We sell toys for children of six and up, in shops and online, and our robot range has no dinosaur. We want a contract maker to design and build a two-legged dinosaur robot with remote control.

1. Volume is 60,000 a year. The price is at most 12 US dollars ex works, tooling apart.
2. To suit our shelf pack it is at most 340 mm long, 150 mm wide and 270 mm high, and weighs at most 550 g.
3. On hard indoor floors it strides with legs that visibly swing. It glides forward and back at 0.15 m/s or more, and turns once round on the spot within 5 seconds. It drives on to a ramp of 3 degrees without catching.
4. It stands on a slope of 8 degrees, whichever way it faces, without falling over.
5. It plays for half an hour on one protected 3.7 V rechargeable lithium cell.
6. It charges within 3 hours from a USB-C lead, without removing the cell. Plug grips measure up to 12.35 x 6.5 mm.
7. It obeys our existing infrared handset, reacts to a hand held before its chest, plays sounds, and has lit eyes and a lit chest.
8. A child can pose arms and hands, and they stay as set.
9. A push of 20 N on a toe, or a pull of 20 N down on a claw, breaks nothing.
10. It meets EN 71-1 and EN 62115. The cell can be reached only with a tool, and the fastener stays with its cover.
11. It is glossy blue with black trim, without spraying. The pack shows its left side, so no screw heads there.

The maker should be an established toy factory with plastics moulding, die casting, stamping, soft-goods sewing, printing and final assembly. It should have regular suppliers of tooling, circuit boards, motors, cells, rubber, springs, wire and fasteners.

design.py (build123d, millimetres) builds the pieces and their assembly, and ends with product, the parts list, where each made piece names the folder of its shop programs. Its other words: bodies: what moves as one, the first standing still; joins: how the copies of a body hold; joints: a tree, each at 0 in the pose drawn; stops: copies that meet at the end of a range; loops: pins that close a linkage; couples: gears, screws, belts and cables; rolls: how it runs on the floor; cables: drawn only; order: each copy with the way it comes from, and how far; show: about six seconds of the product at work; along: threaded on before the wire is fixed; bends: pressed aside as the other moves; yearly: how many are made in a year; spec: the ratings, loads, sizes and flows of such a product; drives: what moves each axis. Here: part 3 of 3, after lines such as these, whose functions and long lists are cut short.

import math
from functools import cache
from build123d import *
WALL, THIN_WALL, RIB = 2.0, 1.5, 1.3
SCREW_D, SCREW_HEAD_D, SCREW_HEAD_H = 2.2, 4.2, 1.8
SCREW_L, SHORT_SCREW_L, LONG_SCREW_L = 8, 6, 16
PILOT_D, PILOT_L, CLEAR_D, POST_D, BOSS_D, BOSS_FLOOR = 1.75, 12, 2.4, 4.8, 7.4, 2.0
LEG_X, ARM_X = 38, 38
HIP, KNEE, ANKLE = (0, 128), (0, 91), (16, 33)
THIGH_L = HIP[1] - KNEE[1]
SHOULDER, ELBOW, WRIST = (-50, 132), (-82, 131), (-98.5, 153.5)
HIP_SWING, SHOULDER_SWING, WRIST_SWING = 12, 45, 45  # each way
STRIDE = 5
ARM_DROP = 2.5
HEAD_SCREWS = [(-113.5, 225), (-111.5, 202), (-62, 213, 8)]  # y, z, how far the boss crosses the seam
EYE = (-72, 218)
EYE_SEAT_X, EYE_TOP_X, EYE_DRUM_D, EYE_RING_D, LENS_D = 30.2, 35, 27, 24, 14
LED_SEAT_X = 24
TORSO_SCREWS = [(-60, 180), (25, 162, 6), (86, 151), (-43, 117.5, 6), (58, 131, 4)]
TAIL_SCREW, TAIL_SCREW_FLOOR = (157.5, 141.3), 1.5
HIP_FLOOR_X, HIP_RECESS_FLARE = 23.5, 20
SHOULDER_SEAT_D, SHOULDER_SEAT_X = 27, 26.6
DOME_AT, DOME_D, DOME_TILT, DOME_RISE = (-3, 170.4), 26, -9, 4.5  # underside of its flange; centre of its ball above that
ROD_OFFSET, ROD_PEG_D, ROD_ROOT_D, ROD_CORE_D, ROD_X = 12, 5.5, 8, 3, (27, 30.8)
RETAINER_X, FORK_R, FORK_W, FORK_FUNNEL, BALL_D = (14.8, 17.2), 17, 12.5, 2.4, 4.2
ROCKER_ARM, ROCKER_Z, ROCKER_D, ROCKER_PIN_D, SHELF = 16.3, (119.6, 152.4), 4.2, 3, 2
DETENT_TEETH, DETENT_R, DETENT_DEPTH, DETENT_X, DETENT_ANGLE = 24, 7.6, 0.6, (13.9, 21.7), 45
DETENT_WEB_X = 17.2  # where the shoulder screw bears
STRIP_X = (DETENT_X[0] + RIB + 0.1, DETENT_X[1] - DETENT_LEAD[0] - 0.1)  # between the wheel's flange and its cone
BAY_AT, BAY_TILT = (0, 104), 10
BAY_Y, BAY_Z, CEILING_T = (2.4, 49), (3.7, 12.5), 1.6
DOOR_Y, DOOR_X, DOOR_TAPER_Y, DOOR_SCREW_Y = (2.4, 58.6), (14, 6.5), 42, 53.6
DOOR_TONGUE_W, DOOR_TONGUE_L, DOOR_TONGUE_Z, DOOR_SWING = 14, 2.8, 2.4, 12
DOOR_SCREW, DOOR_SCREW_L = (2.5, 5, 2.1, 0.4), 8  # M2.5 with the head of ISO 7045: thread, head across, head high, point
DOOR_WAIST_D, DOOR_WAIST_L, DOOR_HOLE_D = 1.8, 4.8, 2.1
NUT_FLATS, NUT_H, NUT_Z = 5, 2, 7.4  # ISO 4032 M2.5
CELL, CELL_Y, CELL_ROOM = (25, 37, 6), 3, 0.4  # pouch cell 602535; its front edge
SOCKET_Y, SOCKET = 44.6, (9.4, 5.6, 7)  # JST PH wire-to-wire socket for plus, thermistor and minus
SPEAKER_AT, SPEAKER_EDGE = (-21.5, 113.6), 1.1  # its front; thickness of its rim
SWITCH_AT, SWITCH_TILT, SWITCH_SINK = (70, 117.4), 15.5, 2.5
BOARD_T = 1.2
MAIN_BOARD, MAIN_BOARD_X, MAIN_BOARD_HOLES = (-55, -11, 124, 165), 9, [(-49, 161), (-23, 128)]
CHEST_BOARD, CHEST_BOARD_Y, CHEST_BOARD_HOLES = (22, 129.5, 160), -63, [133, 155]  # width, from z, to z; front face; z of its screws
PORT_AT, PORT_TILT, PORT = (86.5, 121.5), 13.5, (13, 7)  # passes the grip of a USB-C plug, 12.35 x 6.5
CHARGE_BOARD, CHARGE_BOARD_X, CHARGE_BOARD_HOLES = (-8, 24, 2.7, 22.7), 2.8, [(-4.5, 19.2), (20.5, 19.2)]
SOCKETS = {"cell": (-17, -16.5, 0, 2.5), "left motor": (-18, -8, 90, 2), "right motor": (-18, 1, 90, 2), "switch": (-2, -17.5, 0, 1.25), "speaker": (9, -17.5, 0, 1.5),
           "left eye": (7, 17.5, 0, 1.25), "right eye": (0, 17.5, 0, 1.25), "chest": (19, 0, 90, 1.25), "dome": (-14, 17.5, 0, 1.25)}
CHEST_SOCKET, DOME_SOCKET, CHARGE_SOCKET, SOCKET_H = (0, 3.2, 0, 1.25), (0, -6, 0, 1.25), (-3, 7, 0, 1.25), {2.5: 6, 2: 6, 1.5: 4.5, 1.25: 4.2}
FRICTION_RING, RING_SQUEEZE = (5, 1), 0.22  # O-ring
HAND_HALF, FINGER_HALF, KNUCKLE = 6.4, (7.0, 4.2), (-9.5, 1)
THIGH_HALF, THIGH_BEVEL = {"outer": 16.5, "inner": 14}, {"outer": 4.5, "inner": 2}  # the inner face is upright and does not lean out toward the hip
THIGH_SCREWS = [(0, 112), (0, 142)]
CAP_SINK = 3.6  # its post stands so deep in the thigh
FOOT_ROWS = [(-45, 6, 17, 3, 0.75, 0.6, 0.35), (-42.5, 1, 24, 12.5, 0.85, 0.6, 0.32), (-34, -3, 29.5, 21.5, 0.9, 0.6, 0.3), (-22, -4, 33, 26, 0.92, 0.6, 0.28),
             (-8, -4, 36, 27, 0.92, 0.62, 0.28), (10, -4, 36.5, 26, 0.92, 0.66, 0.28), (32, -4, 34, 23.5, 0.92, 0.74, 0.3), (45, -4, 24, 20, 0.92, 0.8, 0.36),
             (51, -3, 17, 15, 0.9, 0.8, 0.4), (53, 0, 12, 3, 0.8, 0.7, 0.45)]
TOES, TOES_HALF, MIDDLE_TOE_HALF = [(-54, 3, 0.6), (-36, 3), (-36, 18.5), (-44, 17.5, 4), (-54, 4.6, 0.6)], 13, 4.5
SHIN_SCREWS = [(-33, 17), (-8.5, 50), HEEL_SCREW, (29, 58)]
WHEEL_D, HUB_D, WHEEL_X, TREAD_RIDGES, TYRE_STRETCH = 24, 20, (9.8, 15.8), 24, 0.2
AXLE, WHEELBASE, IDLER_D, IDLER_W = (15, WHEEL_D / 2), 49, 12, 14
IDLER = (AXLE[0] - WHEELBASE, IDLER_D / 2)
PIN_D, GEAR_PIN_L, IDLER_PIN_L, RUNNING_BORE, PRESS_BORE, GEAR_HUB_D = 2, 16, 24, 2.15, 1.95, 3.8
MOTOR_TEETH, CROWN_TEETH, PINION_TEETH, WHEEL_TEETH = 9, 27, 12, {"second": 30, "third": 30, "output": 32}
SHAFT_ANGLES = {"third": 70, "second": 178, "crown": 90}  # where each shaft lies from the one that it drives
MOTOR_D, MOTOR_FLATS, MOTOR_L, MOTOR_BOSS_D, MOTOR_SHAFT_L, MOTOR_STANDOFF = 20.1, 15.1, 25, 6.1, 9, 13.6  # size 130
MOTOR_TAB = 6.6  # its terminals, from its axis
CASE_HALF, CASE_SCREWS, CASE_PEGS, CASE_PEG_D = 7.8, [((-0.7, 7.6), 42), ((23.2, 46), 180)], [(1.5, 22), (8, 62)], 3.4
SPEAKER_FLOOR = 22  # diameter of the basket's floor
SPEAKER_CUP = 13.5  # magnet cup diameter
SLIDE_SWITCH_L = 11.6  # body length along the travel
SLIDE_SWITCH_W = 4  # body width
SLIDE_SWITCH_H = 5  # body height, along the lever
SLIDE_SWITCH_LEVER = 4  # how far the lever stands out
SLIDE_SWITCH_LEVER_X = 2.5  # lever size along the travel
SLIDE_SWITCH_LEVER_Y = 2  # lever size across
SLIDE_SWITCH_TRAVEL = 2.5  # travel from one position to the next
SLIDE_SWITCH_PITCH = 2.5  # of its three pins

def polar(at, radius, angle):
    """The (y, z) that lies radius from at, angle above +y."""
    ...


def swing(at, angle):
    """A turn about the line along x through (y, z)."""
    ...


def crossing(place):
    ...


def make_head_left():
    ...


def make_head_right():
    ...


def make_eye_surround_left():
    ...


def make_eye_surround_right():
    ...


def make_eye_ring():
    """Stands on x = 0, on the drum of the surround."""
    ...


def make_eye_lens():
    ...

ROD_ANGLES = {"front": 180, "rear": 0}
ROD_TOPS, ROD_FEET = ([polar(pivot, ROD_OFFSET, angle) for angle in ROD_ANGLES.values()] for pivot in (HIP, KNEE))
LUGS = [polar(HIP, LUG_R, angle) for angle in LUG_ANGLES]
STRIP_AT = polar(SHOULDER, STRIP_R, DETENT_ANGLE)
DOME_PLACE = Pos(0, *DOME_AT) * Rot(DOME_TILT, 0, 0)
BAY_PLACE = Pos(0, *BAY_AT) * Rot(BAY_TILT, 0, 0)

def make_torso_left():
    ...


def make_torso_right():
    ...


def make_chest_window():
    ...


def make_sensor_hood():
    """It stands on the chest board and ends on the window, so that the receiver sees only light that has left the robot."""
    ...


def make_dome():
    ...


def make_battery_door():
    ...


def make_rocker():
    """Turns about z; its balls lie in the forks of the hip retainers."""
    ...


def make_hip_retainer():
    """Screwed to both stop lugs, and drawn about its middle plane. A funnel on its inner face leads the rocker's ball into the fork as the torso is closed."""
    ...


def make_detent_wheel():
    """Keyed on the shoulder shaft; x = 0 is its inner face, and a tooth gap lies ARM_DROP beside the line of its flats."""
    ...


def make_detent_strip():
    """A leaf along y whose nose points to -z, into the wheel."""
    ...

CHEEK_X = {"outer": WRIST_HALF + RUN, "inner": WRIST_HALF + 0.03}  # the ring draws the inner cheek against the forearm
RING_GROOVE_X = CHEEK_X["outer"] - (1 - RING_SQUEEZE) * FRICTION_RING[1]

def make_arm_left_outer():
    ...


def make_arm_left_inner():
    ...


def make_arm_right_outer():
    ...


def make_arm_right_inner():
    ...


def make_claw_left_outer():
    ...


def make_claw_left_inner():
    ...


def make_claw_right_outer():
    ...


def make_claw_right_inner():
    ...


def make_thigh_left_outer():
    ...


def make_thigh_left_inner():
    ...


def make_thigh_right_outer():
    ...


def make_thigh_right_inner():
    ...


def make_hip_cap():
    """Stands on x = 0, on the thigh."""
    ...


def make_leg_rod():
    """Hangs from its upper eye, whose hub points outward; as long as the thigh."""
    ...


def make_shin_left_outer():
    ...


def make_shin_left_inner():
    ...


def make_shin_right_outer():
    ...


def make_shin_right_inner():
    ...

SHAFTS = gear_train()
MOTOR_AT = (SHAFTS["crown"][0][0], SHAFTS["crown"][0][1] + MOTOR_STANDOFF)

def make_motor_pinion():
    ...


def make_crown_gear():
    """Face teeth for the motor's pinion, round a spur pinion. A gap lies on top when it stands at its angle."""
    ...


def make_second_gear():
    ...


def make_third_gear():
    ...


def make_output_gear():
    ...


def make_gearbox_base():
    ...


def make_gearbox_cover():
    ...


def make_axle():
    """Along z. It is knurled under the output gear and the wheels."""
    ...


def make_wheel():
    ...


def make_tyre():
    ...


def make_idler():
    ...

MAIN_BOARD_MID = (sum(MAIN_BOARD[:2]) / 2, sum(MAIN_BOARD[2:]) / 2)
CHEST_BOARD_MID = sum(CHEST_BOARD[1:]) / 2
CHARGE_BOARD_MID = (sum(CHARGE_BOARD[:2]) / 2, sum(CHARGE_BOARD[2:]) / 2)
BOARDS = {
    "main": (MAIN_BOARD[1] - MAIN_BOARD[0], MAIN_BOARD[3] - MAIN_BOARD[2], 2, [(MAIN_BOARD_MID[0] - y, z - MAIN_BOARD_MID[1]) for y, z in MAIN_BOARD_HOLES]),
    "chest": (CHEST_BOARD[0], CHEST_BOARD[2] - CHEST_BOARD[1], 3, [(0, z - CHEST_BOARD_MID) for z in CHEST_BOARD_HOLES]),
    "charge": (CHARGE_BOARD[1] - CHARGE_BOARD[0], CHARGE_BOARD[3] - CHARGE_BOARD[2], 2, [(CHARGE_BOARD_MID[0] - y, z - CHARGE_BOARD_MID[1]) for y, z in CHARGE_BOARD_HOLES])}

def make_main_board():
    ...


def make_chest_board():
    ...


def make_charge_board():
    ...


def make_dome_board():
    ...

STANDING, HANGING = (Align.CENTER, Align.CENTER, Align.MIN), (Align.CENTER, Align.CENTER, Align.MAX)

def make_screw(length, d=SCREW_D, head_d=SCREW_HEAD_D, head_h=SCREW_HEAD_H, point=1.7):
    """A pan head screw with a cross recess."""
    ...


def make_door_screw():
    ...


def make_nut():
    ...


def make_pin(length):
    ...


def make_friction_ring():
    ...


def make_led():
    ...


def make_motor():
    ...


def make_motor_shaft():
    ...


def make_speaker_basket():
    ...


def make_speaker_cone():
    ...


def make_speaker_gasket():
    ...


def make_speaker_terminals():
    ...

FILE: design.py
def make_slide_switch_body():
    with BuildPart() as body:
        with Locations((0, 0, SLIDE_SWITCH_H / 2)):
            Box(SLIDE_SWITCH_L - 0.4, SLIDE_SWITCH_W - 0.4, SLIDE_SWITCH_H)  # base
            with Locations((0, 0, 0.4)):
                Box(SLIDE_SWITCH_L, SLIDE_SWITCH_W, SLIDE_SWITCH_H - 0.8)  # steel frame folded round it
            with Locations((0, 0, SLIDE_SWITCH_H / 2)):
                Box(SLIDE_SWITCH_LEVER_X + SLIDE_SWITCH_TRAVEL + 0.2, SLIDE_SWITCH_LEVER_Y + 0.2, 2, mode=Mode.SUBTRACT)
        with Locations(*[(k * SLIDE_SWITCH_PITCH, 0, -1.2) for k in (-1, 0, 1)]):
            Box(0.6, 0.4, 4)
    return body.part


def make_slide_switch_lever():
    with BuildPart() as lever:  # drawn at the -x end of its travel
        with Locations((-SLIDE_SWITCH_TRAVEL / 2, 0, SLIDE_SWITCH_H - 0.95)):
            Box(SLIDE_SWITCH_LEVER_X, SLIDE_SWITCH_LEVER_Y, SLIDE_SWITCH_LEVER + 0.95, align=STANDING)
    return lever.part


def make_cell():
    wide, long, thick = CELL
    with BuildPart() as cell:
        with Locations((0, (long - 4) / 2, 0)):
            Box(wide, long - 4, thick, align=STANDING)
        fillet(cell.edges().filter_by(Axis.Y), 0.3 * thick)
        with Locations((0, long - 2, thick / 2)):
            Box(wide - 1.5, 4, 0.8 * thick)  # protection board under tape
    return cell.part


FOAM, FOAM_FREE = (20, 24, BAY_Z[1] - BAY_Z[0] - CELL[2]), 4  # drawn as the door squeezes it, by 30 %


def make_foam_pad():
    with BuildPart() as pad:
        Box(*FOAM, align=STANDING)
    return pad.part


def make_socket():
    """Its flanges lie under and over a panel whose underside is z = 0; it opens downward."""
    wide, deep, high = SOCKET
    with BuildPart() as socket:
        with Locations((0, 0, -3)):
            Box(wide, deep, high, align=STANDING)
            Box(wide - 1.4, deep - 1.4, 5, align=STANDING, mode=Mode.SUBTRACT)
        with Locations(*[(x, 0, z) for x in (wide / 2 + 0.6, -wide / 2 - 0.6) for z in (-0.65, CEILING_T + 0.65)]):
            Box(1.2, deep, 1)
    return socket.part


def make_plug():
    with BuildPart() as plug:
        with Locations((0, 0, -4.8)):
            Box(SOCKET[0] - 1.45, SOCKET[1] - 1.35, 6.8, align=STANDING)  # its friction ribs grip front and back
    return plug.part


# ---------------------------------------------------------------- where everything stands; 1 is the left side, -1 the right
SIDES = (1, -1)
BODY = Pos(0, 0, THIGH_L * (math.cos(math.radians(STRIDE)) - 1))
THIGH_AT = {s: BODY * Pos(s * LEG_X, 0, 0) * swing(HIP, s * STRIDE) for s in SIDES}
SHIN_AT = {s: Pos(s * LEG_X, s * THIGH_L * math.sin(math.radians(STRIDE)), 0) for s in SIDES}
ARM_AT = {s: BODY * Pos(s * ARM_X, 0, 0) * swing(SHOULDER, s * ARM_DROP) for s in SIDES}
CLAW_AT = {s: ARM_AT[s] * Pos(0, *WRIST) for s in SIDES}
ROCKER_TURN, ROCKER_SWING = (math.degrees(math.asin(FORK_R * math.tan(math.radians(hip)) / ROCKER_ARM)) for hip in (STRIDE, HIP_SWING))
ROCKER_AT = BODY * Rot(0, 0, -ROCKER_TURN)
MOTOR_PLACE = Plane((0, *MOTOR_AT), x_dir=(0, 1, 0), z_dir=(0, 0, -1)).location
MAIN_BOARD_AT = BODY * Plane((MAIN_BOARD_X, *MAIN_BOARD_MID), x_dir=(0, -1, 0), z_dir=(-1, 0, 0)).location
CHEST_BOARD_AT = BODY * Plane((0, CHEST_BOARD_Y + BOARD_T, CHEST_BOARD_MID), x_dir=(1, 0, 0), z_dir=(0, -1, 0)).location
CHARGE_BOARD_AT = BODY * Pos(0, *PORT_AT) * Rot(PORT_TILT, 0, 0) * Plane((CHARGE_BOARD_X, *CHARGE_BOARD_MID), x_dir=(0, -1, 0), z_dir=(-1, 0, 0)).location
SWITCH_PLACE = BODY * Pos(0, *polar(SWITCH_AT, SWITCH_SINK + SLIDE_SWITCH_H, SWITCH_TILT + 90)) * Rot(SWITCH_TILT + 180, 0, 0) * Rot(0, 0, 90)
SPEAKER_PLACE = BODY * Pos(0, *SPEAKER_AT) * Rot(180, 0, 0) * Rot(0, 0, -90)
BAY = BODY * BAY_PLACE
CELL_AT, SOCKET_AT = BAY * Pos(0, CELL_Y, BAY_Z[0]), BAY * Pos(0, SOCKET_Y, BAY_Z[1])


def outward(s, x, at):
    """For a piece drawn along +x: it stands at x from the middle on side s, and faces out."""
    return Pos(s * x, *at[:2]) * Rot(0, 0, 90 - 90 * s)


def along_x(x, at, way):
    """For a part drawn along z: its z points that way along x."""
    return Pos(x, *at[:2]) * Rot(0, 90 * way, 0)


def gear_at(s, name):
    at, phase, _ = SHAFTS[name]
    return SHIN_AT[s] * Pos(0, *at) * Rot(phase, 0, 0)


if __name__ == "__main__":
    screw, short_screw, long_screw = (make_screw(length) for length in (SCREW_L, SHORT_SCREW_L, LONG_SCREW_L))
    eye_ring, eye_lens, led, hip_cap, retainer, rod = make_eye_ring(), make_eye_lens(), make_led(), make_hip_cap(), make_hip_retainer(), make_leg_rod()
    detent_wheel, detent_strip, friction_ring = make_detent_wheel(), make_detent_strip(), make_friction_ring()
    base, cover, motor, motor_shaft, pinion = make_gearbox_base(), make_gearbox_cover(), make_motor(), make_motor_shaft(), make_motor_pinion()
    crown, second, third, output = make_crown_gear(), make_second_gear(), make_third_gear(), make_output_gear()
    axle, wheel, tyre, idler, gear_pin, idler_pin = make_axle(), make_wheel(), make_tyre(), make_idler(), make_pin(GEAR_PIN_L), make_pin(IDLER_PIN_L)
    assembly = Compound(children=[
        BODY * make_torso_left(),  # Torso left-1
        BODY * make_torso_right(),  # Torso right-1
        *[BODY * along_x(crossing(at) - BOSS_FLOOR, at, -1) * screw for at in TORSO_SCREWS],  # Torso screw
        BODY * along_x(-TAIL_SCREW_FLOOR, TAIL_SCREW, -1) * short_screw,  # Tail screw-1
        BODY * make_chest_window(),  # Chest window-1
        CHEST_BOARD_AT * make_chest_board(),  # Chest board-1
        *[CHEST_BOARD_AT * Pos(x, y, 0) * Rot(180, 0, 0) * short_screw for x, y in BOARDS["chest"][3]],  # Chest board screw
        BODY * make_sensor_hood(),  # Sensor hood-1
        BODY * DOME_PLACE * make_dome(),  # Dome-1
        BODY * DOME_PLACE * make_dome_board(),  # Dome board-1
        MAIN_BOARD_AT * make_main_board(),  # Main board-1
        *[MAIN_BOARD_AT * Pos(x, y, BOARD_T) * short_screw for x, y in BOARDS["main"][3]],  # Main board screw
        CHARGE_BOARD_AT * make_charge_board(),  # Charge board-1
        *[CHARGE_BOARD_AT * Pos(x, y, BOARD_T) * short_screw for x, y in BOARDS["charge"][3]],  # Charge board screw
        SPEAKER_PLACE * make_speaker_basket(),  # Speaker basket-1
        SPEAKER_PLACE * make_speaker_cone(),  # Speaker cone-1
        SPEAKER_PLACE * make_speaker_gasket(),  # Speaker gasket-1
        SPEAKER_PLACE * make_speaker_terminals(),  # Speaker terminals-1
        SWITCH_PLACE * make_slide_switch_body(),  # Switch-1
        SWITCH_PLACE * make_slide_switch_lever(),  # Switch lever-1
        CELL_AT * make_cell(),  # Cell-1
        CELL_AT * Pos(0, CELL[1] / 2 - 2, CELL[2]) * make_foam_pad(),  # Foam pad-1
        SOCKET_AT * make_socket(),  # Cell socket-1
        SOCKET_AT * make_plug(),  # Cell plug-1
        BAY * make_battery_door(),  # Battery door-1
        BAY * Pos(0, DOOR_SCREW_Y, NUT_Z) * make_nut(),  # Door nut-1
        BAY * Pos(0, DOOR_SCREW_Y, BAY_Z[0] - THIN_WALL) * Rot(180, 0, 0) * make_door_screw(),  # Door screw-1
        ROCKER_AT * make_rocker(),  # Rocker-1
        BODY * make_head_left(),  # Head left-1
        BODY * make_head_right(),  # Head right-1
        *[BODY * along_x(crossing(at) - BOSS_FLOOR, at, -1) * screw for at in HEAD_SCREWS],  # Head screw
        BODY * make_eye_surround_left(),  # Eye surround left-1
        BODY * make_eye_surround_right(),  # Eye surround right-1
        *[BODY * outward(s, EYE_SEAT_X, EYE) * eye_ring for s in SIDES],  # Eye ring
        *[BODY * outward(s, EYE_SEAT_X, EYE) * eye_lens for s in SIDES],  # Eye lens
        *[BODY * along_x(s * (LED_SEAT_X - 1), EYE, s) * led for s in SIDES],  # Eye LED
        ARM_AT[1] * make_arm_left_outer(),  # Arm left outer-1
        ARM_AT[1] * make_arm_left_inner(),  # Arm left inner-1
        ARM_AT[-1] * make_arm_right_outer(),  # Arm right outer-1
        ARM_AT[-1] * make_arm_right_inner(),  # Arm right inner-1
        *[ARM_AT[s] * along_x(-s * BOSS_FLOOR, ELBOW, -s) * screw for s in SIDES],  # Elbow screw
        *[ARM_AT[s] * outward(s, DETENT_X[0] - ARM_X, SHOULDER) * detent_wheel for s in SIDES],  # Detent wheel

        *[ARM_AT[s] * along_x(s * (DETENT_WEB_X - ARM_X), SHOULDER, -s) * long_screw for s in SIDES],  # Shoulder screw
        *[BODY * Pos(s * sum(STRIP_X) / 2, *STRIP_AT) * Rot(DETENT_ANGLE - 90, 0, 0) * detent_strip for s in SIDES],  # Detent strip
        CLAW_AT[1] * make_claw_left_outer(),  # Claw left outer-1
        CLAW_AT[1] * make_claw_left_inner(),  # Claw left inner-1
        CLAW_AT[-1] * make_claw_right_outer(),  # Claw right outer-1
        CLAW_AT[-1] * make_claw_right_inner(),  # Claw right inner-1
        *[CLAW_AT[s] * along_x(-s * (CHEEK_X["inner"] + THIN_WALL), (0, 0), -s) * screw for s in SIDES],  # Wrist screw
        *[CLAW_AT[s] * along_x(s * (CHEEK_X["outer"] + RING_GROOVE_X) / 2, (0, 0), s) * friction_ring for s in SIDES],  # Friction ring
        THIGH_AT[1] * make_thigh_left_outer(),  # Thigh left outer-1
        THIGH_AT[1] * make_thigh_left_inner(),  # Thigh left inner-1
        THIGH_AT[-1] * make_thigh_right_outer(),  # Thigh right outer-1
        THIGH_AT[-1] * make_thigh_right_inner(),  # Thigh right inner-1
        *[THIGH_AT[s] * along_x(-s * BOSS_FLOOR, at, -s) * screw for s in SIDES for at in (KNEE, *THIGH_SCREWS)],  # Thigh screw
        *[THIGH_AT[s] * outward(s, THIGH_HALF["outer"], HIP) * hip_cap for s in SIDES],  # Hip cap
        *[THIGH_AT[s] * along_x(s * (THIGH_HALF["outer"] - CAP_SINK - BOSS_FLOOR), HIP, -s) * screw for s in SIDES],  # Cap screw
        *[THIGH_AT[s] * outward(s, sum(RETAINER_X) / 2 - LEG_X, HIP) * retainer for s in SIDES],  # Hip retainer
        *[THIGH_AT[s] * along_x(s * (RETAINER_X[0] - LEG_X), at, -s) * screw for s in SIDES for at in LUGS],  # Retainer screw
        *[BODY * swing(at, s * STRIDE) * outward(s, sum(ROD_X) / 2, at) * rod for s in SIDES for at in ROD_TOPS],  # Leg rod
        SHIN_AT[1] * make_shin_left_outer(),  # Shin left outer-1
        SHIN_AT[1] * make_shin_left_inner(),  # Shin left inner-1
        SHIN_AT[-1] * make_shin_right_outer(),  # Shin right outer-1
        SHIN_AT[-1] * make_shin_right_inner(),  # Shin right inner-1
        *[SHIN_AT[s] * along_x(-s * BOSS_FLOOR, at, -s) * screw for s in SIDES for at in SHIN_SCREWS],  # Shin screw
        *[SHIN_AT[s] * base for s in SIDES],  # Gearbox base
        *[SHIN_AT[s] * cover for s in SIDES],  # Gearbox cover
        *[SHIN_AT[s] * along_x(-BOSS_FLOOR, at, -1) * screw for s in SIDES for at, _ in CASE_SCREWS],  # Gearbox screw
        *[SHIN_AT[s] * MOTOR_PLACE * motor for s in SIDES],  # Motor
        *[SHIN_AT[s] * MOTOR_PLACE * motor_shaft for s in SIDES],  # Motor shaft
        *[SHIN_AT[s] * Plane((0, MOTOR_AT[0], MOTOR_AT[1] - MOTOR_SHAFT_L), x_dir=(0, 0, 1), z_dir=(0, 1, 0)).location * pinion for s in SIDES],  # Motor pinion
        *[gear_at(s, "crown") * crown for s in SIDES],  # Crown gear
        *[gear_at(s, "second") * second for s in SIDES],  # Second gear
        *[gear_at(s, "third") * third for s in SIDES],  # Third gear
        *[gear_at(s, "output") * output for s in SIDES],  # Output gear
        *[SHIN_AT[s] * along_x(-GEAR_PIN_L / 2, SHAFTS[name][0], 1) * gear_pin for s in SIDES for name in SHAFT_ANGLES],  # Gear pin
        *[SHIN_AT[s] * along_x(0, AXLE, 1) * axle for s in SIDES],  # Axle
        *[SHIN_AT[s] * outward(way, WHEEL_X[0], AXLE) * wheel for s in SIDES for way in SIDES],  # Wheel
        *[SHIN_AT[s] * outward(way, WHEEL_X[0] + 1, AXLE) * tyre for s in SIDES for way in SIDES],  # Tyre
        *[SHIN_AT[s] * Pos(0, *IDLER) * idler for s in SIDES],  # Idler
        *[SHIN_AT[s] * along_x(-IDLER_PIN_L / 2, IDLER, 1) * idler_pin for s in SIDES],  # Idler pin
    ])


# ---------------------------------------------------------------- the product
BLUE, BLACK, WHITE = "#14268c plastic", "#0c0c0e plastic", "white plastic"
POM = "acetal (POM)"
HANDED = [f"{limb} {hand} {half}" for limb in ("Arm", "Claw", "Thigh", "Shin") for hand in ("left", "right") for half in ("outer", "inner")]
MADE = {
    **dict.fromkeys(["Torso left", "Torso right", "Head left", "Head right", "Battery door", *HANDED], ("ABS", BLUE)),
    **dict.fromkeys(["Eye surround left", "Eye surround right", "Eye ring", "Hip cap", "Sensor hood"], ("ABS", BLACK)),
    **dict.fromkeys(["Gearbox base", "Gearbox cover"], (POM, WHITE)),
    **dict.fromkeys(["Rocker", "Hip retainer", "Detent wheel", "Detent strip", "Motor pinion", "Crown gear", "Second gear", "Third gear", "Output gear"], (POM, WHITE)),
    **dict.fromkeys(["Wheel", "Idler"], (POM, BLACK)), "Leg rod": (POM, BLUE),
    **dict.fromkeys(["Main board", "Chest board", "Dome board", "Charge board"], ("FR4", "green")),
    "Chest window": ("PC", "#0c0c12 plastic"), "Dome": ("PC", "#0c0c12 plastic"), "Eye lens": ("PC", "#b01c14 plastic"),
    "Tyre": ("TPE", "black rubber"), "Axle": ("cold-heading steel C10C", "nickel")}
MOTOR_NAME, SWITCH_NAME = "small brushed DC motor 130, 3.7 V, 9000 rpm, 1.1 A at stall, knurled shaft, with 100 nF", "slide switch SPDT, 11.6 x 4, 2.5 mm travel, lever 4"
SPEAKER_NAME = "small loudspeaker 28 x 5, 8 ohm, 0.5 W"
pieces = {name: {"folder": name.lower().replace(" ", "_"), "material": material, "finish": finish} for name, (material, finish) in MADE.items()}
pieces["Detent strip"]["flexible"] = True
pieces |= {f"{name} screw": {"bought": f"TAPPING {SCREW_D}x{length}"} for length, names in (
    (SCREW_L, ["Torso", "Head", "Elbow", "Wrist", "Thigh", "Cap", "Retainer", "Shin", "Gearbox"]), (SHORT_SCREW_L, ["Tail", "Chest board", "Main board", "Charge board"]), (LONG_SCREW_L, ["Shoulder"])) for name in names}
pieces |= {
    "Door screw": {"bought": f"captive pan head screw M2.5x{DOOR_SCREW_L}, cross recess, shank waisted to {DOOR_WAIST_D}", "material": "steel", "finish": "zinc steel", "grams": 0.5,
                   "threads": [{"male": True, "d": DOOR_SCREW[0], "pitch": 0.45, "from": [0, 0, -DOOR_WAIST_L], "to": [0, 0, -DOOR_SCREW_L]}]},
    "Door nut": {"bought": "ISO4032 M2.5"},
    "Gear pin": {"bought": f"ISO2338 {PIN_D}x{GEAR_PIN_L}"}, "Idler pin": {"bought": f"ISO2338 {PIN_D}x{IDLER_PIN_L}"},
    "Friction ring": {"bought": "ORING {}x{}".format(*FRICTION_RING)}, "Eye LED": {"bought": "LED 3", "finish": "red"},
    "Motor": {"bought": MOTOR_NAME, "material": "steel", "finish": "zinc steel", "grams": 16.6},
    "Motor shaft": {"bought": MOTOR_NAME, "material": "steel", "finish": "steel", "grams": 0.3},
    "Speaker basket": {"bought": SPEAKER_NAME, "material": "zinc steel", "finish": "zinc steel", "grams": 5.2},
    "Speaker cone": {"bought": SPEAKER_NAME, "material": "paper or polyester film", "finish": "black", "grams": 0.16, "flexible": True},
    "Speaker gasket": {"bought": SPEAKER_NAME, "material": "grey board", "finish": "grey", "grams": 0.08},
    "Speaker terminals": {"bought": SPEAKER_NAME, "material": "epoxy board with solder pads", "finish": "green", "grams": 0.03},
    "Switch": {"bought": SWITCH_NAME, "material": "zinc steel", "finish": "zinc steel", "grams": 0.5},
    "Switch lever": {"bought": SWITCH_NAME, "material": "pom", "finish": "black plastic", "grams": 0.04},
    "Cell": {"bought": "rechargeable lithium pouch cell 602535, 3.7 V, 0.5 Ah, 3 A, with protection board and thermistor", "material": "cell in aluminium foil", "finish": "aluminium", "grams": 10.5},
    "Foam pad": {"bought": f"self-adhesive foam pad {FOAM[0]} x {FOAM[1]}, {FOAM_FREE} thick when free", "material": "foam", "finish": "dark grey", "grams": 0.2},
    "Cell socket": {"bought": "keyed 3-pin panel socket, 2 mm pitch, 2 A", "material": "PA6", "finish": WHITE, "grams": 0.3},
    "Cell plug": {"bought": "keyed 3-pin plug, 2 mm pitch, 2 A", "material": "PA6", "finish": WHITE, "grams": 0.2}}

X, Z, BELOW_BAY = [1, 0, 0], [0, 0, 1], [0, *polar((0, 0), 1, BAY_TILT - 90)]


def spot(place, x, y, z):
    return [round(v, 3) for v in (place * Pos(x, y, z)).position]


def put(*copies, way=None, travel=50):
    """One step of the order; way is a side (along x) or a direction."""
    return {"put": list(copies)} | ({"from": [way, 0, 0] if isinstance(way, int) else way, "travel": travel} if way else {})


bodies = {"torso": [], "rocker": ["Rocker-1"], "switch lever": ["Switch lever-1"]}
joints = [{"name": "rocker", "type": "hinge", "on": "torso", "moves": "rocker", "at": spot(BODY, 0, 0, HIP[1] + FORK_R), "axis": Z, "range": [way * ROCKER_SWING + ROCKER_TURN for way in (-1, 1)]},
          {"name": "power", "type": "slide", "on": "torso", "moves": "switch lever", "at": spot(SWITCH_PLACE, 0, 0, SLIDE_SWITCH_H / 2),
           "axis": [0, *polar((0, 0), -1, SWITCH_TILT)], "range": [0, SLIDE_SWITCH_TRAVEL]}]
stops, loops, couples, drives, order = [], [], [], [], []
joins = [["Foam pad-1", "Torso left-1", "glue"],  # stuck across the seam, to both halves
         ["Cell plug-1", "Cell socket-1", "press"]]  # it holds by friction ribs and is parted only when the cell is replaced
for n, s, hand in ((1, 1, "left"), (2, -1, "right")):
    def some(name, each):
        return [f"{name}-{(n - 1) * each + k + 1}" for k in range(each)]

    def halves(limb):
        return [f"{limb} {hand} outer-1", f"{limb} {hand} inner-1"]

    def hinge(name, on, moves, at, axis=X, **more):
        return {"name": f"{hand} {name}", "type": "hinge", "on": on if on == "torso" else f"{hand} {on}", "moves": f"{hand} {moves}", "at": at, "axis": axis, **more}

    torso, wheels, tyres, rods = f"Torso {hand}-1", some("Wheel", 2), some("Tyre", 2), some("Leg rod", 2)
    hip_range, shoulder_range = ([way * swings - s * drawn for way in (-1, 1)] for swings, drawn in ((HIP_SWING, STRIDE), (SHOULDER_SWING, ARM_DROP)))
    bodies |= {
        f"{hand} thigh": [*halves("Thigh"), *some("Thigh screw", 3), f"Hip cap-{n}", f"Cap screw-{n}", f"Hip retainer-{n}", *some("Retainer screw", 2)],
        **{f"{hand} {name} rod": [copy] for name, copy in zip(ROD_ANGLES, rods)},
        f"{hand} shin": [*halves("Shin"), *some("Shin screw", 4), f"Gearbox base-{n}", f"Gearbox cover-{n}", *some("Gearbox screw", 2), f"Motor-{n}", *some("Gear pin", 3), f"Idler pin-{n}"],
        f"{hand} axle": [f"Axle-{n}", f"Output gear-{n}", *wheels, *tyres],
        **{f"{hand} {name} gear": [f"{name.title()} gear-{n}"] for name in SHAFT_ANGLES},
        f"{hand} rotor": [f"Motor shaft-{n}", f"Motor pinion-{n}"],
        f"{hand} idler": [f"Idler-{n}"],
        f"{hand} arm": [*halves("Arm"), f"Elbow screw-{n}", f"Detent wheel-{n}", f"Shoulder screw-{n}", f"Friction ring-{n}"],
        f"{hand} claw": [*halves("Claw"), f"Wrist screw-{n}"]}
    joints += [
        hinge("hip", "torso", "thigh", spot(BODY, s * HIP_FLOOR_X, *HIP), range=hip_range, holds_by="load"),  # it swings freely, as the feet push it
        hinge("knee", "thigh", "shin", spot(SHIN_AT[s], 0, *KNEE), range=[-end for end in hip_range[::-1]]),  # knee, rods and rocker end at the hip's stops
        *(hinge(f"{name} rod", "torso", f"{name} rod", spot(BODY, s * sum(ROD_X) / 2, *at), range=hip_range) for name, at in zip(ROD_ANGLES, ROD_TOPS)),
        hinge("wheels", "shin", "axle", spot(SHIN_AT[s], 0, *AXLE)),
        *(hinge(f"{name} gear", "shin", f"{name} gear", spot(SHIN_AT[s], 0, *SHAFTS[name][0])) for name in SHAFT_ANGLES),
        hinge("rotor", "shin", "rotor", spot(SHIN_AT[s], 0, *MOTOR_AT), Z),
        hinge("idler", "shin", "idler", spot(SHIN_AT[s], 0, *IDLER)),
        hinge("shoulder", "torso", "arm", spot(BODY, s * SHOULDER_SEAT_X, *SHOULDER), range=shoulder_range, holds_by=[f"Detent strip-{n}", f"Detent wheel-{n}"]),
        hinge("wrist", "arm", "claw", spot(CLAW_AT[s], 0, 0, 0), range=[-WRIST_SWING, WRIST_SWING], holds_by=[f"Friction ring-{n}", halves("Claw")[0]])]
    stops += [{"joint": f"{hand} {joint}", "at": end, "between": pair} for joint, ends, pair in (
        ("hip", hip_range, [halves("Thigh")[1], torso]), ("shoulder", shoulder_range, [halves("Arm")[1], torso]),
        ("wrist", (-WRIST_SWING, WRIST_SWING), [halves("Claw")[0], halves("Arm")[0]])) for end in ends]
    loops += [*({"between": [f"{hand} {name} rod", f"{hand} shin"], "at": spot(SHIN_AT[s], s * (sum(ROD_X) / 2 - LEG_X), *at), "axis": X} for name, at in zip(ROD_ANGLES, ROD_FEET)),
              {"between": [f"{hand} thigh", "rocker"], "type": "slot", "at": spot(ROCKER_AT, s * ROCKER_ARM, 0, HIP[1] + FORK_R), "axis": X,
               "along": [-s * FORK_R / ROCKER_ARM, *polar((0, 0), 1, 90 + s * STRIDE)]}]  # the ball rises in its fork and draws inward
    couples += [{"follows": f"{hand} {name} gear", "drive": f"{hand} wheels" if driven == "output" else f"{hand} {driven} gear", "ratio": -WHEEL_TEETH[driven] / PINION_TEETH,
                 "between": [f"{name.title()} gear-{n}", f"{driven.title()} gear-{n}"]} for driven, name in zip(SHAFTS, SHAFT_ANGLES)]
    couples += [{"follows": f"{hand} rotor", "drive": f"{hand} crown gear", "ratio": -CROWN_TEETH / MOTOR_TEETH, "between": [f"Motor pinion-{n}", f"Crown gear-{n}"]}]
    # 0.8 mN m running and 1.35 at the bridge's limit of 0.5 A, through 50:1 at 65 %; the tyres slip at 0.01 N m; 135 rpm is 0.17 m/s
    drives += [{"joint": f"{hand} wheels", "by": [f"Motor-{n}", f"Motor shaft-{n}"], "rated": 0.025, "peak": 0.044, "speed": 810, "brake": False}]
    joins += [[f"Motor pinion-{n}", f"Motor shaft-{n}", "press"], *([copy, f"Axle-{n}", "press"] for copy in (f"Output gear-{n}", *wheels)),
              *([*pair, "press"] for pair in zip(tyres, wheels)),  # the tyres are stretched on
              [f"Eye LED-{n}", f"Head {hand}-1", "glue"], [f"Eye surround {hand}-1", f"Head {hand}-1", "glue"], [f"Eye ring-{n}", f"Eye surround {hand}-1", "glue"]]
    order += [
        {"group": f"{hand} axle", "steps": [put(f"Axle-{n}"), put(f"Output gear-{n}", way=-1, travel=20)]},
        {"group": f"{hand} motor", "steps": [put(f"Motor-{n}", f"Motor shaft-{n}"), put(f"Motor pinion-{n}", way=[0, 0, -1], travel=10)]},
        *({"group": wheel_copy, "steps": [put(wheel_copy), put(tyre_copy, way=way, travel=10)]} for wheel_copy, tyre_copy, way in zip(wheels, tyres, SIDES)),
        {"group": f"{hand} drive", "steps": [
            put(f"Gearbox base-{n}"), put(*some("Gear pin", 3), way=-1), *(put(copy, way=-1) for copy in (
                f"Crown gear-{n}", f"@{hand} motor", f"Second gear-{n}", f"Third gear-{n}", f"@{hand} axle", f"Gearbox cover-{n}")),
            put(*some("Gearbox screw", 2), way=-1), *(put(f"@{copy}", way=way, travel=15) for copy, way in zip(wheels, SIDES))]},
        {"group": f"{hand} shin", "steps": [
            put(halves("Shin")[0]), put(f"Idler pin-{n}", way=-s), put(f"Idler-{n}", way=-s), put(f"@{hand} drive", way=-s), put(halves("Shin")[1], way=-s), put(*some("Shin screw", 4), way=-s)]},
        {"group": f"{hand} leg", "steps": [
            put(halves("Thigh")[0]), put(f"Hip cap-{n}", way=s), *(put(copy, way=-s) for copy in (f"Cap screw-{n}", f"@{hand} shin", *rods, halves("Thigh")[1])), put(*some("Thigh screw", 3), way=-s)]},
        {"group": f"{hand} arm", "steps": [
            put(halves("Arm")[0]), put(halves("Arm")[1], way=-s), put(f"Elbow screw-{n}", way=-s), put(f"Friction ring-{n}", way=s), put(halves("Claw")[0], way=s),
            put(halves("Claw")[1], way=-s), put(f"Wrist screw-{n}", way=-s)]},
        {"group": f"{hand} side", "steps": [
            put(torso), put(f"@{hand} leg", way=s), put(f"Hip retainer-{n}", way=-s), put(*some("Retainer screw", 2), way=-s), put(f"Detent strip-{n}", way=-s), put(f"@{hand} arm", way=s),
            put(f"Detent wheel-{n}", way=-s), put(f"Shoulder screw-{n}", way=-s)]},
        {"group": f"{hand} cheek", "steps": [put(f"Head {hand}-1"), put(f"Eye LED-{n}", way=-s)]}]
order += [
    {"group": "head", "steps": [
        put("@left cheek"), put("@right cheek", way=-1), put("Head screw-1", "Head screw-2", "Head screw-3", way=-1),
        *(put(copy, way=s, travel=25) for n, s, hand in ((1, 1, "left"), (2, -1, "right")) for copy in (f"Eye surround {hand}-1", f"Eye lens-{n}", f"Eye ring-{n}"))]},
    {"group": "sensor", "steps": [put("Chest board-1"), put("Sensor hood-1", way=[0, -1, 0], travel=10)]},
    {"group": "chest", "steps": [put("Chest window-1"), put("@sensor", way=[0, 1, 0]), put("Chest board screw-1", "Chest board screw-2", way=[0, 1, 0])]},
    {"group": "dome", "steps": [put("Dome-1"), put("Dome board-1", way=[0, *polar((0, 0), -1, 90 + DOME_TILT)])]},
    put("@left side"), put("Main board-1", way=-1), put("Main board screw-1", "Main board screw-2", way=-1),
    put("Charge board-1", way=-1), put("Charge board screw-1", "Charge board screw-2", way=-1), put("Switch-1", "Switch lever-1", way=-1),
    put(*(f"Speaker {part}-1" for part in ("basket", "cone", "gasket", "terminals")), way=-1),
    *(put(copy, way=-1, travel=70) for copy in ("Door nut-1", "Cell socket-1", "Rocker-1", "@dome", "@chest", "@head", "@right side")),
    put(*(f"Torso screw-{k + 1}" for k in range(len(TORSO_SCREWS))), "Tail screw-1", way=-1),
    *(put(copy, way=BELOW_BAY, travel=18) for copy in ("Foam pad-1", "Cell plug-1", "Cell-1")),
    {"put": ["Battery door-1"], "turn": {"at": spot(BAY, 0, DOOR_Y[0], 0), "axis": X, "angle": -DOOR_SWING},
     "path": [[0, *polar((0, 0), DOOR_TONGUE_L, BAY_TILT - DOOR_SWING)], [0, *polar((0, 0), 10, BAY_TILT - DOOR_SWING - 75)]]},
    put("Door screw-1", way=BELOW_BAY, travel=12)]

# Rails. CELL: the pouch cell, 3.7 V, 0.5 Ah, 3 A, through its plug, a JST EH socket (3 A) and a resettable fuse that holds 1.1 A and trips by 2.2 A.
#   VM: 3.7 V behind the P-channel transistor, which the slide switch turns on; off, it cuts the drives. 0.8 A in use, 1.3 A for a moment at the start.
#   +3V3: regulator on VM, 0.25 A, for the controller, the sound memory, the lights and both receivers.
#   VBUS: 5 V, 0.26 A from the USB-C socket to the charger, which feeds the cell and reads its thermistor by three wires to the cell's socket.
# Left and right foot motor, 1.1 A at stall: one bridge of the DRV8833 each (1.5 A), two 26 AWG wires through knee and hip shaft, JST PH.
#   A shunt limits each bridge to 0.5 A, or 0.9 W in a jammed motor; the controller reads it and stops a motor that stays at the limit for a second.
#   The right lead has a loop behind the rocker, so that it is plugged in while the right half still lies beside the left.
# Speaker: transistor on VM, 0.2 A, two wires, JST ZH. Left and right eye: transistor on +3V3, 220 ohm and 6 mA each, two wires each through the collar.
# Chest board (blue lights, hand sensor): controller pins, five wires. Dome board (remote receiver): controller input, three wires.
# Both receivers are of one type: the hand sensor's takes the handset's code too, in turn with its own emitter.
# Switch: two wires in the middle ways of a 4-way plug.
# There are no brakes or encoders.
cables = []
POWER_WIRE, SIGNAL_WIRE = 1.0, 0.7


def loom(colours, d, *route):
    """Wires side by side. A point of the route is its body, its frame, its place there, and the step from wire to wire."""
    for k, colour in enumerate(colours):
        points = [Vector(spot(frame, *(Vector(at) + Vector(step) * (k - (len(colours) - 1) / 2)))) for _, frame, at, step in route]
        ways = [(after - before).normalized() for before, after in zip([points[0], *points[:-1]], [*points[1:], points[-1]])]
        cables.append({"d": d, "finish": f"{colour} plastic", "through": [[body, *([round(v, 2) for v in p] for p in pair)] for (body, *_), *pair in zip(route, points, ways)]})


def inside(step, *places):
    return [("torso", BODY, at, step) for at in places]


def plugged(socket, board=MAIN_BOARD_AT, back=False):
    """The last points of a route, square into a socket and down to its contacts."""
    x, y, turn, pitch = socket
    return [("torso", board, (x, y, -high if back else BOARD_T + high), (*polar((0, 0), pitch, turn), 0)) for high in (SOCKET_H[pitch] + 3, SOCKET_H[pitch], 0.3)]


PAIR = ["red", "black"]
for s, hand, in_torso in ((1, "left", inside((0, 0.6, 1), (10.5, -2, HIP[1]), (4, -7, 129.5), (-3, -9, 131.5), (-6, -13, 135))),
                          (-1, "right", [*inside((0, 0.6, 1), (-10.5, 2, HIP[1]), (-8, 9, 130)), *inside((1.2, 0, 0), (-8, 26, 136), (-8, 42, 143), (-8, 38, 152), (-9, 20, 154), (-10, 8, 157.5),
                                                                                                         (-10, -7, 157.5), (-10, -12, 153)), *inside((0, 0.6, 1), (-7, -14.5, 147))])):
    shin, thigh, tabs = (f"{hand} shin", SHIN_AT[s]), (f"{hand} thigh", THIGH_AT[s]), MOTOR_AT[1] + MOTOR_L + 3
    loom(PAIR, POWER_WIRE, (*shin, (0, MOTOR_AT[0], tabs), (0, 2 * MOTOR_TAB, 0)), (*shin, (0, MOTOR_AT[0] - 1.5, tabs + 3), (0.6, 11, 0)), (*shin, (0, 0, 81), (1.2, 5, 0)),
         *((*shin, at, (1.2, 0, 0)) for at in [(0, -5.4, 86), (0, -6, 92), (0, -5.6, 99)]), *((*thigh, at, (1.2, 0, 0)) for at in [(0, -6.5, 106), (s * 2, -6, 115)]),
         (*thigh, (s * 2, -1.5, 124), (0.8, 0.9, 0)), *((*thigh, (-s * x, *HIP), (0, 1.2, 0)) for x in (5, 13, LEG_X - RETAINER_X[0])),
         *in_torso, *plugged(SOCKETS[f"{hand} motor"]))
    loom(PAIR[::-1], SIGNAL_WIRE, *inside((0, 0, 2.5), *((s * (LED_SEAT_X - x), *EYE) for x in (5, 9))), *inside((0.9, 0, 0), (s * 6, -72, 209), (s * 2, -72, 192), (s * 2, -72, 177)),
         *inside((0.9, 0, 0), (s * 2 - 2, -67, 169), (s - 8, -47 - 4 * s, 165)), *plugged(SOCKETS[f"{hand} eye"]))
loom(PAIR, POWER_WIRE, *(("torso", CELL_AT, (0, CELL[1] + y, CELL[2] / 2), (10, 0, 0)) for y in (0, 1.5)),
     *(("torso", BAY, (0, y, z), (apart, 0, 0)) for y, z, apart in ((44.5, 9.4, 16), (46.5, 8.6, 24), (46.5, 4.6, 19), (45.5, 3.6, 9))),
     *(("torso", SOCKET_AT, (0, 0, z), (4, 0, 0)) for z in (-7, -4.8)))
loom(["white"], SIGNAL_WIRE, *(("torso", CELL_AT, (3, CELL[1] + y, CELL[2] / 2), (0, 0, 0)) for y in (0, 1.5)),
     *(("torso", BAY, at, (0, 0, 0)) for at in ((7, 43.5, 7), (10, 45, 6), (8, 44, 4), (3, 43, 3.8))), *(("torso", SOCKET_AT, (0, 0, z), (0, 0, 0)) for z in (-7, -4.8)))
# The cell's socket has plus on the robot's right, the thermistor in the middle and minus on the left; the charger's plug has minus on pin 1
loom(["black", "white", "red"], SIGNAL_WIRE, *(("torso", SOCKET_AT, (0, y, z), (-2, 0, 0)) for y, z in ((1, 4), (1.5, 7))),
     *inside((-0.9, 0, 0), (-3, 47, 139), (-6, 60, 144)), *inside((0, 0.4, 0.9), (-8, 78, 143), (-8, 90, 143)), *plugged(CHARGE_SOCKET, CHARGE_BOARD_AT))
loom(PAIR, POWER_WIRE, *(("torso", SOCKET_AT, (0, 0, z), (4, 0, 0)) for z in (4, 7)), *inside((1.2, 0, 0), (-1, 34, 132), (-5, 17, 125.5), (-7, 0, 122.3), (-7, -12, 125)), *plugged(SOCKETS["cell"]))
loom(PAIR, SIGNAL_WIRE, *(("torso", SWITCH_PLACE, (SLIDE_SWITCH_PITCH / 2, 0, z), (SLIDE_SWITCH_PITCH, 0, 0)) for z in (-3, -7)),
     *inside((0.9, 0, 0), (-2, 59, 138.5), (-9, 32, 130), (-12, 5, 121.8), (-12.5, -14, 121.5), (-9, -28, 126)), *plugged(SOCKETS["switch"]))
loom(PAIR, SIGNAL_WIRE, *(("torso", SPEAKER_PLACE, (0, -(SPEAKER_FLOOR + SPEAKER_CUP) / 4, z), (SPEAKER_CUP / 5, 0, 0)) for z in (-3.9, -6)),
     *inside((0.9, 0, 0), (-8.5, -28, 122), (-7, -38, 124.5)), *plugged(SOCKETS["speaker"]))
loom(["blue", "white", "yellow", *PAIR], SIGNAL_WIRE, *plugged(CHEST_SOCKET, CHEST_BOARD_AT, True)[::-1], *inside((0.6, 0, 0.5), (-3, -46, 151), (-9, -44, 149)),
     *inside((0, 0, 0.9), (-9, -50, 145)), *plugged(SOCKETS["chest"]))
loom([*PAIR[::-1], "yellow"], SIGNAL_WIRE, *plugged(DOME_SOCKET, BODY * DOME_PLACE, True)[::-1], *inside((0.6, -0.6, 0), (-4, -12, 158), (-8, -17, 159.5)), *plugged(SOCKETS["dome"]))

product = {
    "name": "Remote-control dinosaur robot T16",
    "yearly": 60000,
    "pieces": pieces, "bodies": bodies, "joins": joins, "joints": joints, "stops": stops, "loops": loops, "couples": couples, "drives": drives, "cables": cables, "order": order,
    "bends": [[f"Detent strip-{n}", f"Detent wheel-{n}"] for n in (1, 2)],
    "rolls": {"along": [0, -1, 0], "wheels": [["left wheels", "Tyre-1"], ["right wheels", "Tyre-3"], ["left idler", "Idler-1"], ["right idler", "Idler-2"]]},
    "show": [
        {"light": True, "seconds": 0.3},
        {"move": {"left hip": -HIP_SWING - STRIDE + 1, "roll": 10}, "seconds": 0.6},
        {"move": {"left hip": HIP_SWING - STRIDE - 1, "roll": 24}, "seconds": 0.6},
        {"move": {"left hip": -HIP_SWING - STRIDE + 1, "roll": 38}, "seconds": 0.6},
        {"move": {"left hip": 0, "roll": 48}, "seconds": 0.6},
        {"move": {"left shoulder": -30, "right shoulder": -30, "left wrist": 40, "right wrist": 40}, "seconds": 0.8},
        {"move": {"roll": 170}, "seconds": 1},
        {"move": {"roll": 50}, "seconds": 1},
        {"move": {"left shoulder": 15, "right shoulder": 15, "left wrist": -10, "right wrist": -10}, "seconds": 0.8}],
    "spec": {
        "size": [130, 300, 240],
        "grams": 480, "volts": 3.7, "run_hours": 0.5,
        "loads": [  # a child's push on a foot and pull on a claw
            {"on": "Shin left outer-1", "newtons": 20, "way": [0, 1, 0], "at": spot(SHIN_AT[1], MIDDLE_TOE_HALF, *FOOT_ROWS[0][:2])},
            {"on": "Claw left outer-1", "newtons": 20, "way": [0, 0, -1], "at": spot(CLAW_AT[1], HAND_HALF, *KNUCKLE)}]},
}
